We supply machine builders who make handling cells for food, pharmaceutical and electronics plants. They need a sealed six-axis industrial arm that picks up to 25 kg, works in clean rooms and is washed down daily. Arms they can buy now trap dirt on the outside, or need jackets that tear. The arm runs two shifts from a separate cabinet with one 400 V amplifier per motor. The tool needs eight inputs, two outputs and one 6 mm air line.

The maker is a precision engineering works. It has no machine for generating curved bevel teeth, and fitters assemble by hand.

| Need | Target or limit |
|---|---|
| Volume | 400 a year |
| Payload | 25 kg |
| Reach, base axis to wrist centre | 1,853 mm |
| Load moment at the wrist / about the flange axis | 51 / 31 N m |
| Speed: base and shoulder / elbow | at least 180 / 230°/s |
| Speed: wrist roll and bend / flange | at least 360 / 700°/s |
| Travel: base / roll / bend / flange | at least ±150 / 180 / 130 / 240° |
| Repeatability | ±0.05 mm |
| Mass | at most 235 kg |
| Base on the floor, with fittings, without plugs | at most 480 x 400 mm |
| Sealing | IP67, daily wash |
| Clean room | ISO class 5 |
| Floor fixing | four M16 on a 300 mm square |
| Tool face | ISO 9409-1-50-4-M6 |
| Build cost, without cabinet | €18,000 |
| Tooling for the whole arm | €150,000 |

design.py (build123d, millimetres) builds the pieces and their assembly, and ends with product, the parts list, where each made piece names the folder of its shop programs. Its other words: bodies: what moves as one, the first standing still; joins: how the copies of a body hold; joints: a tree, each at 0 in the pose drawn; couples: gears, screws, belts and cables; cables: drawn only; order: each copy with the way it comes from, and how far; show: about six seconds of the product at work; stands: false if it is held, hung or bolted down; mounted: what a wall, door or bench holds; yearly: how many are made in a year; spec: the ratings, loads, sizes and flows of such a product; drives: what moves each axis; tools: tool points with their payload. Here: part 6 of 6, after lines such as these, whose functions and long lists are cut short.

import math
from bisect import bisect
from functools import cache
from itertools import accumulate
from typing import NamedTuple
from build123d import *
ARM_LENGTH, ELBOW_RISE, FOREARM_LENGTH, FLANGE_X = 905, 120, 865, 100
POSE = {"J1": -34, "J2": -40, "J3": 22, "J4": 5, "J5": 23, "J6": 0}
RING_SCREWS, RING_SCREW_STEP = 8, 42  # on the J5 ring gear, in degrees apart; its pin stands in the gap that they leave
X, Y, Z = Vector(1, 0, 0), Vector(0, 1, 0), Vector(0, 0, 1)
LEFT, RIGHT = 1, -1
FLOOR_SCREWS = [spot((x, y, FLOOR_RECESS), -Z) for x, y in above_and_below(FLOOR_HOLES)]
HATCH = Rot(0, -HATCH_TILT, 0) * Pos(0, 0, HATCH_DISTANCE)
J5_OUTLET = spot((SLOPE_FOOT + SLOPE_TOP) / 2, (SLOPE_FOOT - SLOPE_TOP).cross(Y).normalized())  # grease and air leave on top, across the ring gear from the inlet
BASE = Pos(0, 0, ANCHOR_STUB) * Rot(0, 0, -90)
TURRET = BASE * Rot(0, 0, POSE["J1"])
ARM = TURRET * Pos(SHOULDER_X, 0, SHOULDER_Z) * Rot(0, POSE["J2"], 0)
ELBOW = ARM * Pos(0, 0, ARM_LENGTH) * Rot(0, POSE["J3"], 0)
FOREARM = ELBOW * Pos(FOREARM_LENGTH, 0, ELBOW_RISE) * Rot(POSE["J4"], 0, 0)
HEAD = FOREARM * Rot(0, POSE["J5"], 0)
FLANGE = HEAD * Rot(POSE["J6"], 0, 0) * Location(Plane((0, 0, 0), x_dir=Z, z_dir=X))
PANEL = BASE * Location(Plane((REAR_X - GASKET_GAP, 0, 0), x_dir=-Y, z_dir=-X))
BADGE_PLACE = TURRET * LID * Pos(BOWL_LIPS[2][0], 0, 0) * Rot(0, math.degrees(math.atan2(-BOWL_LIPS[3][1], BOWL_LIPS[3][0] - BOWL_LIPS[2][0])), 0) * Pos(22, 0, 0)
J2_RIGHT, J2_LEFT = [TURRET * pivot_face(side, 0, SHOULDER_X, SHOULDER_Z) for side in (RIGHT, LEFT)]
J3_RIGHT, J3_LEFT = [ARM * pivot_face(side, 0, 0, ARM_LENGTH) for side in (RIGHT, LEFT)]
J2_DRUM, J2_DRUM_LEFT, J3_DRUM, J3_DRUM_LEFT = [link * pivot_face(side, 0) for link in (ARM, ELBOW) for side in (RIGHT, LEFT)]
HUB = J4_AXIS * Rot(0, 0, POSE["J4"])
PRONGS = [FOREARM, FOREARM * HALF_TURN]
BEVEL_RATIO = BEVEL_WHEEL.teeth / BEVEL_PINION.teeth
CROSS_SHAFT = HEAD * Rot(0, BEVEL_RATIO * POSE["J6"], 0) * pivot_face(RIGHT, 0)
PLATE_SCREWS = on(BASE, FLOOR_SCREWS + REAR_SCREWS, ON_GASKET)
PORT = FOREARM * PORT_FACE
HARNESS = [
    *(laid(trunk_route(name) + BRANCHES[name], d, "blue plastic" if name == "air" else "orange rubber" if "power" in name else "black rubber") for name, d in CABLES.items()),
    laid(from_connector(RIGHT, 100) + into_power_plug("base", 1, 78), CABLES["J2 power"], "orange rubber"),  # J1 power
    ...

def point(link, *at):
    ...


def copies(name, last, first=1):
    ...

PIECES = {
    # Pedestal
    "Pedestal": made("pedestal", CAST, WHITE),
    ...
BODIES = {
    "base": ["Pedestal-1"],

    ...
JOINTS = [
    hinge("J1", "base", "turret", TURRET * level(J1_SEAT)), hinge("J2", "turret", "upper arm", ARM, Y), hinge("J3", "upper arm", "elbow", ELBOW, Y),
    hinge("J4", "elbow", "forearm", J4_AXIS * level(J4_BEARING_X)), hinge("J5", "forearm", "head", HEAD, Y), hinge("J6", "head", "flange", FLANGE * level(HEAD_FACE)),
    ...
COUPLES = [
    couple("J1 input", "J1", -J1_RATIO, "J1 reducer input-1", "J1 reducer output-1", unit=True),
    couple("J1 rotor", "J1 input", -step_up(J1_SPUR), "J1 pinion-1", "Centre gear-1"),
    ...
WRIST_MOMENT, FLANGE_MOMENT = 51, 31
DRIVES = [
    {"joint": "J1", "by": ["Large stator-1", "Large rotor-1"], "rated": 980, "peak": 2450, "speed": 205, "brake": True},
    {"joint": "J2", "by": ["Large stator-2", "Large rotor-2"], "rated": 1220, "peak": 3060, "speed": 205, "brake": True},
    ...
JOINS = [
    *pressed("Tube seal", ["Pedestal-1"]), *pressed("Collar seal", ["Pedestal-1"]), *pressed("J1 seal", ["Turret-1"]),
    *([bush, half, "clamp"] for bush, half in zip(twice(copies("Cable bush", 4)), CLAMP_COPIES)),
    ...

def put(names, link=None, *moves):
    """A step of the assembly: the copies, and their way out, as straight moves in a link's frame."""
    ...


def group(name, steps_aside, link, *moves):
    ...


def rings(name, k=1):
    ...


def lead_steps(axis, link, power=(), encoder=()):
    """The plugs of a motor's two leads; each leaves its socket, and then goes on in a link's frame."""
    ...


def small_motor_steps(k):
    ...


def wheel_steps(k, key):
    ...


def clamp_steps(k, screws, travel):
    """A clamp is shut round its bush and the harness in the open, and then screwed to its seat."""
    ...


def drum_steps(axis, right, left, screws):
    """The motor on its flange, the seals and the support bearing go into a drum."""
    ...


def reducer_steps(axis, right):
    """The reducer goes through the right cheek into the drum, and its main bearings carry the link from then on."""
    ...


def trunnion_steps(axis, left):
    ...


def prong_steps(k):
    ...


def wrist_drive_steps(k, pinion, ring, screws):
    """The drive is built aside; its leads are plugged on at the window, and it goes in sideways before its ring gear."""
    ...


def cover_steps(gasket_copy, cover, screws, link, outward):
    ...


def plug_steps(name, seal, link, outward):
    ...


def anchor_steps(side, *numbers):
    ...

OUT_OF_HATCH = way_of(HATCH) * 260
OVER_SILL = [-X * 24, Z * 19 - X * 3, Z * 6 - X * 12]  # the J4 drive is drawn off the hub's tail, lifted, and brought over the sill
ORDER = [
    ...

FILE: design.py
    # Upper arm and J2. The trunnion and its liner hang on the harness while a hand plugs the motor through the support bearing.
    *group("upper arm", [put("Upper arm-1"), *drum_steps(2, J2_DRUM, J2_DRUM_LEFT, copies("Large motor screw", 8, 5))], ARM, Z * 320), *reducer_steps(2, J2_RIGHT),
    *lead_steps(2, ARM, [Y * 80, X * 78, Y * 200], [Y * 45, Z * 62, Y * 200]), *clamp_steps(3, copies("Drum clamp screw", 2), 130), *trunnion_steps(2, J2_LEFT),
    # Elbow and J3, which is plugged through the hatch
    *group("elbow", [
        put("Elbow housing-1"), *drum_steps(3, J3_DRUM, J3_DRUM_LEFT, copies("Medium motor screw", 4)),
        put("Tool socket-1", ELBOW, Y * 40), put(copies("Socket screw", 4), ELBOW, Y * 40), *plug_steps("Grease plug-4", "Plug seal-4", ELBOW, -Y * 40),
        *group("J4 hub", [put("J4 hub-1"), put("Hub liner-1", HUB, -Z * 120), put(rings("J4 bearing"), HUB, -Z * 200), put("Clamp ring-1", HUB, -Z * 190),
                          put(copies("Clamp ring screw", 4), HUB, -Z * 200), put("J4 ring dowel-1", HUB, -Z * 60)], HUB, Z * 210),
        put("J4 O-ring-1", HUB, Z * 40), *group("seal ring", [put("Seal ring-1"), put("J4 seal-1", HUB, Z * 20)], HUB, Z * 40), put(copies("Seal ring screw", 8), HUB, Z * 40)], ARM, Z * 300),
    *reducer_steps(3, J3_RIGHT), *clamp_steps(4, copies("Drum clamp screw", 4, 3), 130), *trunnion_steps(3, J3_LEFT),
    *lead_steps(3, ELBOW, [Z * 70, OUT_OF_HATCH], [-Y * 8, -X * 85, Z * 135, OUT_OF_HATCH]),
    # Forearm and head
    *group("forearm", [
        put("Forearm-1"), *prong_steps(1), put(copies("Prong dowel", 2), FOREARM, -Y * 80),
        *group("head", [
            put("Wrist head-1"), put("Seal sleeve-1", HEAD, Y * 40), put("Seal sleeve-2", HEAD, -Y * 30),
            *group("cross shaft", [put("Cross shaft-1"), put(rings("Cross bearing", 1), CROSS_SHAFT, Z * 40), put(rings("Cross bearing", 2), CROSS_SHAFT, Z * 30)], CROSS_SHAFT, Z * 50),
            put("Retainer-1", CROSS_SHAFT, Z * 20), put(copies("Retainer screw", 6), CROSS_SHAFT, Z * 30),
            *group("flange", [put("Nose ring-1"), put("J6 seal-1", FLANGE, Z * 30), put("Tool flange-1", FLANGE, Z * 50), put(rings("J6 bearing"), FLANGE, -Z * 30),
                              put("Bevel dowel-1", FLANGE, -Z * 20), put("Bevel shim-1", FLANGE, -Z * 20), put("Bevel gear-1", FLANGE, -Z * 20),
                              put(copies("Bevel screw", 6), FLANGE, -Z * 70)], FLANGE, Z * 80),
            put(copies("Nose ring screw", 8), FLANGE, Z * 50), *plug_steps("Grease plug-2", "Plug seal-2", HEAD, Z * 30)], FOREARM, -Y * 140),
        *group("right prong", [put("Right prong-1"), *prong_steps(2)], FOREARM, -Y * 70), put(copies("Prong screw", 4), FOREARM, -Y * 50), put(copies("Prong rim screw", 4), FOREARM, -Y * 50),
        put(copies("Pipe plug", 3, 2), FOREARM, -Z * 30), put("Pipe plug-4", FOREARM * J5_OUTLET, Z * 30)], HUB, Z * 40),
    put(copies("Hub screw", 8), HUB, -Z * 360),
    # J4 drive, through the hatch
    put("J4 ring shim-1", ELBOW, -X * 45, OUT_OF_HATCH), put("J4 ring gear-1", ELBOW, -X * 45, OUT_OF_HATCH), put(copies("J4 ring screw", 8), HUB, -Z * 190),
    *group("J4 drive", [
        put("J4 carrier-1"), put(rings("Tail bearing"), HUB, -Z * 30), put("Tail seal-1", HUB, -Z * 30), *plug_steps("Grease plug-3", "Plug seal-3", HUB, -Z * 30),
        put("J4 needle bearing-1", ELBOW, -Y * 30), put("J4 pinion-1", ELBOW, Y * 140), put("Pinion shim-1", ELBOW, Y * 50),
        put(rings("Pinion bearing", 1), ELBOW, Y * 50), put(rings("Pinion bearing", 2), ELBOW, Y * 50), put("J4 gear case-1", ELBOW, Y * 40), put(copies("J4 gear case screw", 4), ELBOW, Y * 40),
        *wheel_steps(1, "J4 wheel key-1"), *small_motor_steps(1), put("J4 gear lid-1", ELBOW, Y * 20), put(copies("J4 lid screw", 4), ELBOW, Y * 20)], ELBOW, *OVER_SILL, OUT_OF_HATCH),
    put(copies("J4 carrier screw", 4), HUB, -Z * 170), *lead_steps(4, ELBOW, [OUT_OF_HATCH], [OUT_OF_HATCH]),
    # Wrist drives, once their leads are drawn through the hub
    *wrist_drive_steps(1, "Wrist pinion-1", "Wrist ring", RING_SCREWS), *wrist_drive_steps(2, "J6 pinion-1", "J6 ring", 4), put("Cable clip-1", FOREARM, Y * 100), put("Clip screw-1", FOREARM, Y * 100),
    # Connectors and covers
    *group("connector plate", [
        put("Connector plate-1"), put(["Power connector-1", "Signal connector-1", "Battery box-1", "Air inlet-1"], PANEL, Z * 40), put(copies("Panel screw", 12), PANEL, Z * 50),
        put("Air inlet nut-1", PANEL, -Z * 30), *plug_steps("Earth stud-1", "Earth stud seal-1", PANEL, -Z * 30), *(put(nut, PANEL, Z * 30) for nut in copies("Earth nut", 2)),
        put("Connector gasket-1", PANEL, -Z * 30),
        *(put(cell, PANEL, Z * 40) for cell in copies("Cell", 4)), put("Battery lid-1", PANEL, Z * 20), put(copies("Battery lid screw", 2), PANEL, Z * 20)], PANEL, Z * 40),
    put(copies("Plate screw", len(PLATE_SCREWS), len(FLOOR_SCREWS) + 1), PANEL, Z * 50),
    *cover_steps("Bottom gasket-1", "Bottom plate-1", copies("Plate screw", len(FLOOR_SCREWS)), BASE, -Z),
    *cover_steps("Left shoulder gasket-1", "Left shoulder cover-1", copies("Shoulder cover screw", 6) + copies("Shoulder post screw", 2), TURRET, Y),
    *cover_steps("Right shoulder gasket-1", "Right shoulder cover-1", copies("Shoulder cover screw", 15, 7), TURRET, -Y),
    *cover_steps("Left fork gasket-1", "Left fork cover-1", copies("Left fork cover screw", 8), ARM, Y),
    *cover_steps("Right fork gasket-1", "Right fork cover-1", copies("Right fork cover screw", 7), ARM, -Y),
    *cover_steps("Hatch gasket-1", "Hatch cover-1", copies("Hatch screw", 8), ELBOW * HATCH, Z),
    *(step for k, prong in enumerate(PRONGS, 1) for step in cover_steps(f"Wrist gasket-{k}", f"Wrist cover-{k}", copies("Wrist cover screw", 12 * k, 12 * k - 11), prong, Y)),
    put("Rear gasket-1", FOREARM, Y * 60),
    *group("rear cover", [put("Rear cover-1"), *group("port", [put("Port block-1"), put("Air fitting-1", PORT, -Z * 20), *plug_steps("Port plug-1", "Port seal-1", PORT, Z * 20)], PORT, Z * 50),
                          put(copies("Port screw", 2), PORT, Z * 50)], FOREARM, Y * 60),
    put(copies("Rear cover screw", 6), FOREARM, Y * 60),
    *plug_steps("Leak test plug-1", "Plug seal-5", TURRET, -Y * 30), *plug_steps(copies("Leak test plug", 3, 2), copies("Plug seal", 7, 6), TURRET, Y * 30),
    put(copies("Arm pad screw", 2), ARM, Y * 30), put(copies("Cover pad screw", 2), FOREARM, Y * 30), put(copies("Cover pad screw", 4, 3), FOREARM, -Y * 30),
    put("Zero mark-1", TURRET, X * 20), put(copies("Zero mark screw", 2), TURRET, X * 20), put("Badge-1", BADGE_PLACE, Z * 30),
    # On site
    *anchor_steps(LEFT, 1, 3), *anchor_steps(RIGHT, 2, 4),
]


def reach_to(seconds, *angles):
    return {"move": {axis: angle - POSE[axis] for axis, angle in zip(POSE, angles)}, "seconds": seconds}


product = {
    "name": "Six-axis cleanroom arm",
    "yearly": 400,
    "pieces": PIECES,
    "bodies": BODIES,
    "joins": JOINS,
    "joints": JOINTS,
    "couples": COUPLES,
    "drives": DRIVES,
    "tools": [{"on": "Tool flange-1", "at": point(FLANGE, 0, 0, FLANGE_X), "payload_kg": 25}],
    # Rails, from the cabinet through the two base connectors, but for the cells' 6 V and the air:
    #   400 V three-phase from one servo amplifier a motor, by "Jn power": J1 and J2 10 A (27 peak) on 1.5 mm2 and the 40 A poles, J3 4.2 A (11) on 0.75 mm2,
    #     J4 to J6 1.9 A (4) on 0.34 mm2; at full speed no motor makes more than 325 V
    #   90 V from the cabinet's brake outputs, on two cores of "Jn power": J1 and J2 0.25 A, J3 0.15 A, J4 to J6 0.08 A; the brakes close without it, and hold an arm that waits
    #   5 V, 0.2 A an encoder, with its serial line and the winding's thermistor: "encoder trunk", junction board, "Jn encoder"
    #   6 V from four C cells keeps the encoders' counts: "battery", junction board, "Jn encoder"
    #   24 V, 0.7 A for eight tool inputs and two outputs: "tool signal" to the elbow's socket
    #   Protective earth: "earth" from the stud to the power connector, "turret's earth" from the stud to its lug, and a core of each "Jn power"
    #   Air, 5 bar: inlet, "air", and the port on the forearm, which is plugged until a tool is piped to it
    # The breakers, stop buttons and contactors, which cut the 400 V and the 90 V, are in the cabinet; the cells' fuse is on the board.
    # The body is sealed and has no fan: the motors lose their heat through their flanges, and those of the wrist through their gear cases and carriers, into the castings.
    "cables": HARNESS,
    "order": ORDER,
    "show": [reach_to(1.2, -70, 20, 5, 0, 65, 0), reach_to(0.6, -70, 38, 12, 0, 40, 90), reach_to(0.7, -70, 0, -10, 0, 70, 90), reach_to(1.4, 110, 10, -20, 90, -60, -180),
             reach_to(0.7, 110, 35, 0, 0, 55, -180), reach_to(1.4, *POSE.values())],
    "stands": False,
    "mounted": ["Pedestal-1", *copies("Anchor bolt", 4)],
    "spec": {"grams": 210000, "ip": 67, "mates": [["Tool flange-1", "PCD 50"], ["Pedestal-1", "holes 300"]],
             "loads": [{"joint": axis, "newton_metres": moment} for axis, moment in (("J4", WRIST_MOMENT), ("J5", round(WRIST_MOMENT + FLANGE_MOMENT / BEVEL_RATIO)), ("J6", FLANGE_MOMENT))]},
}
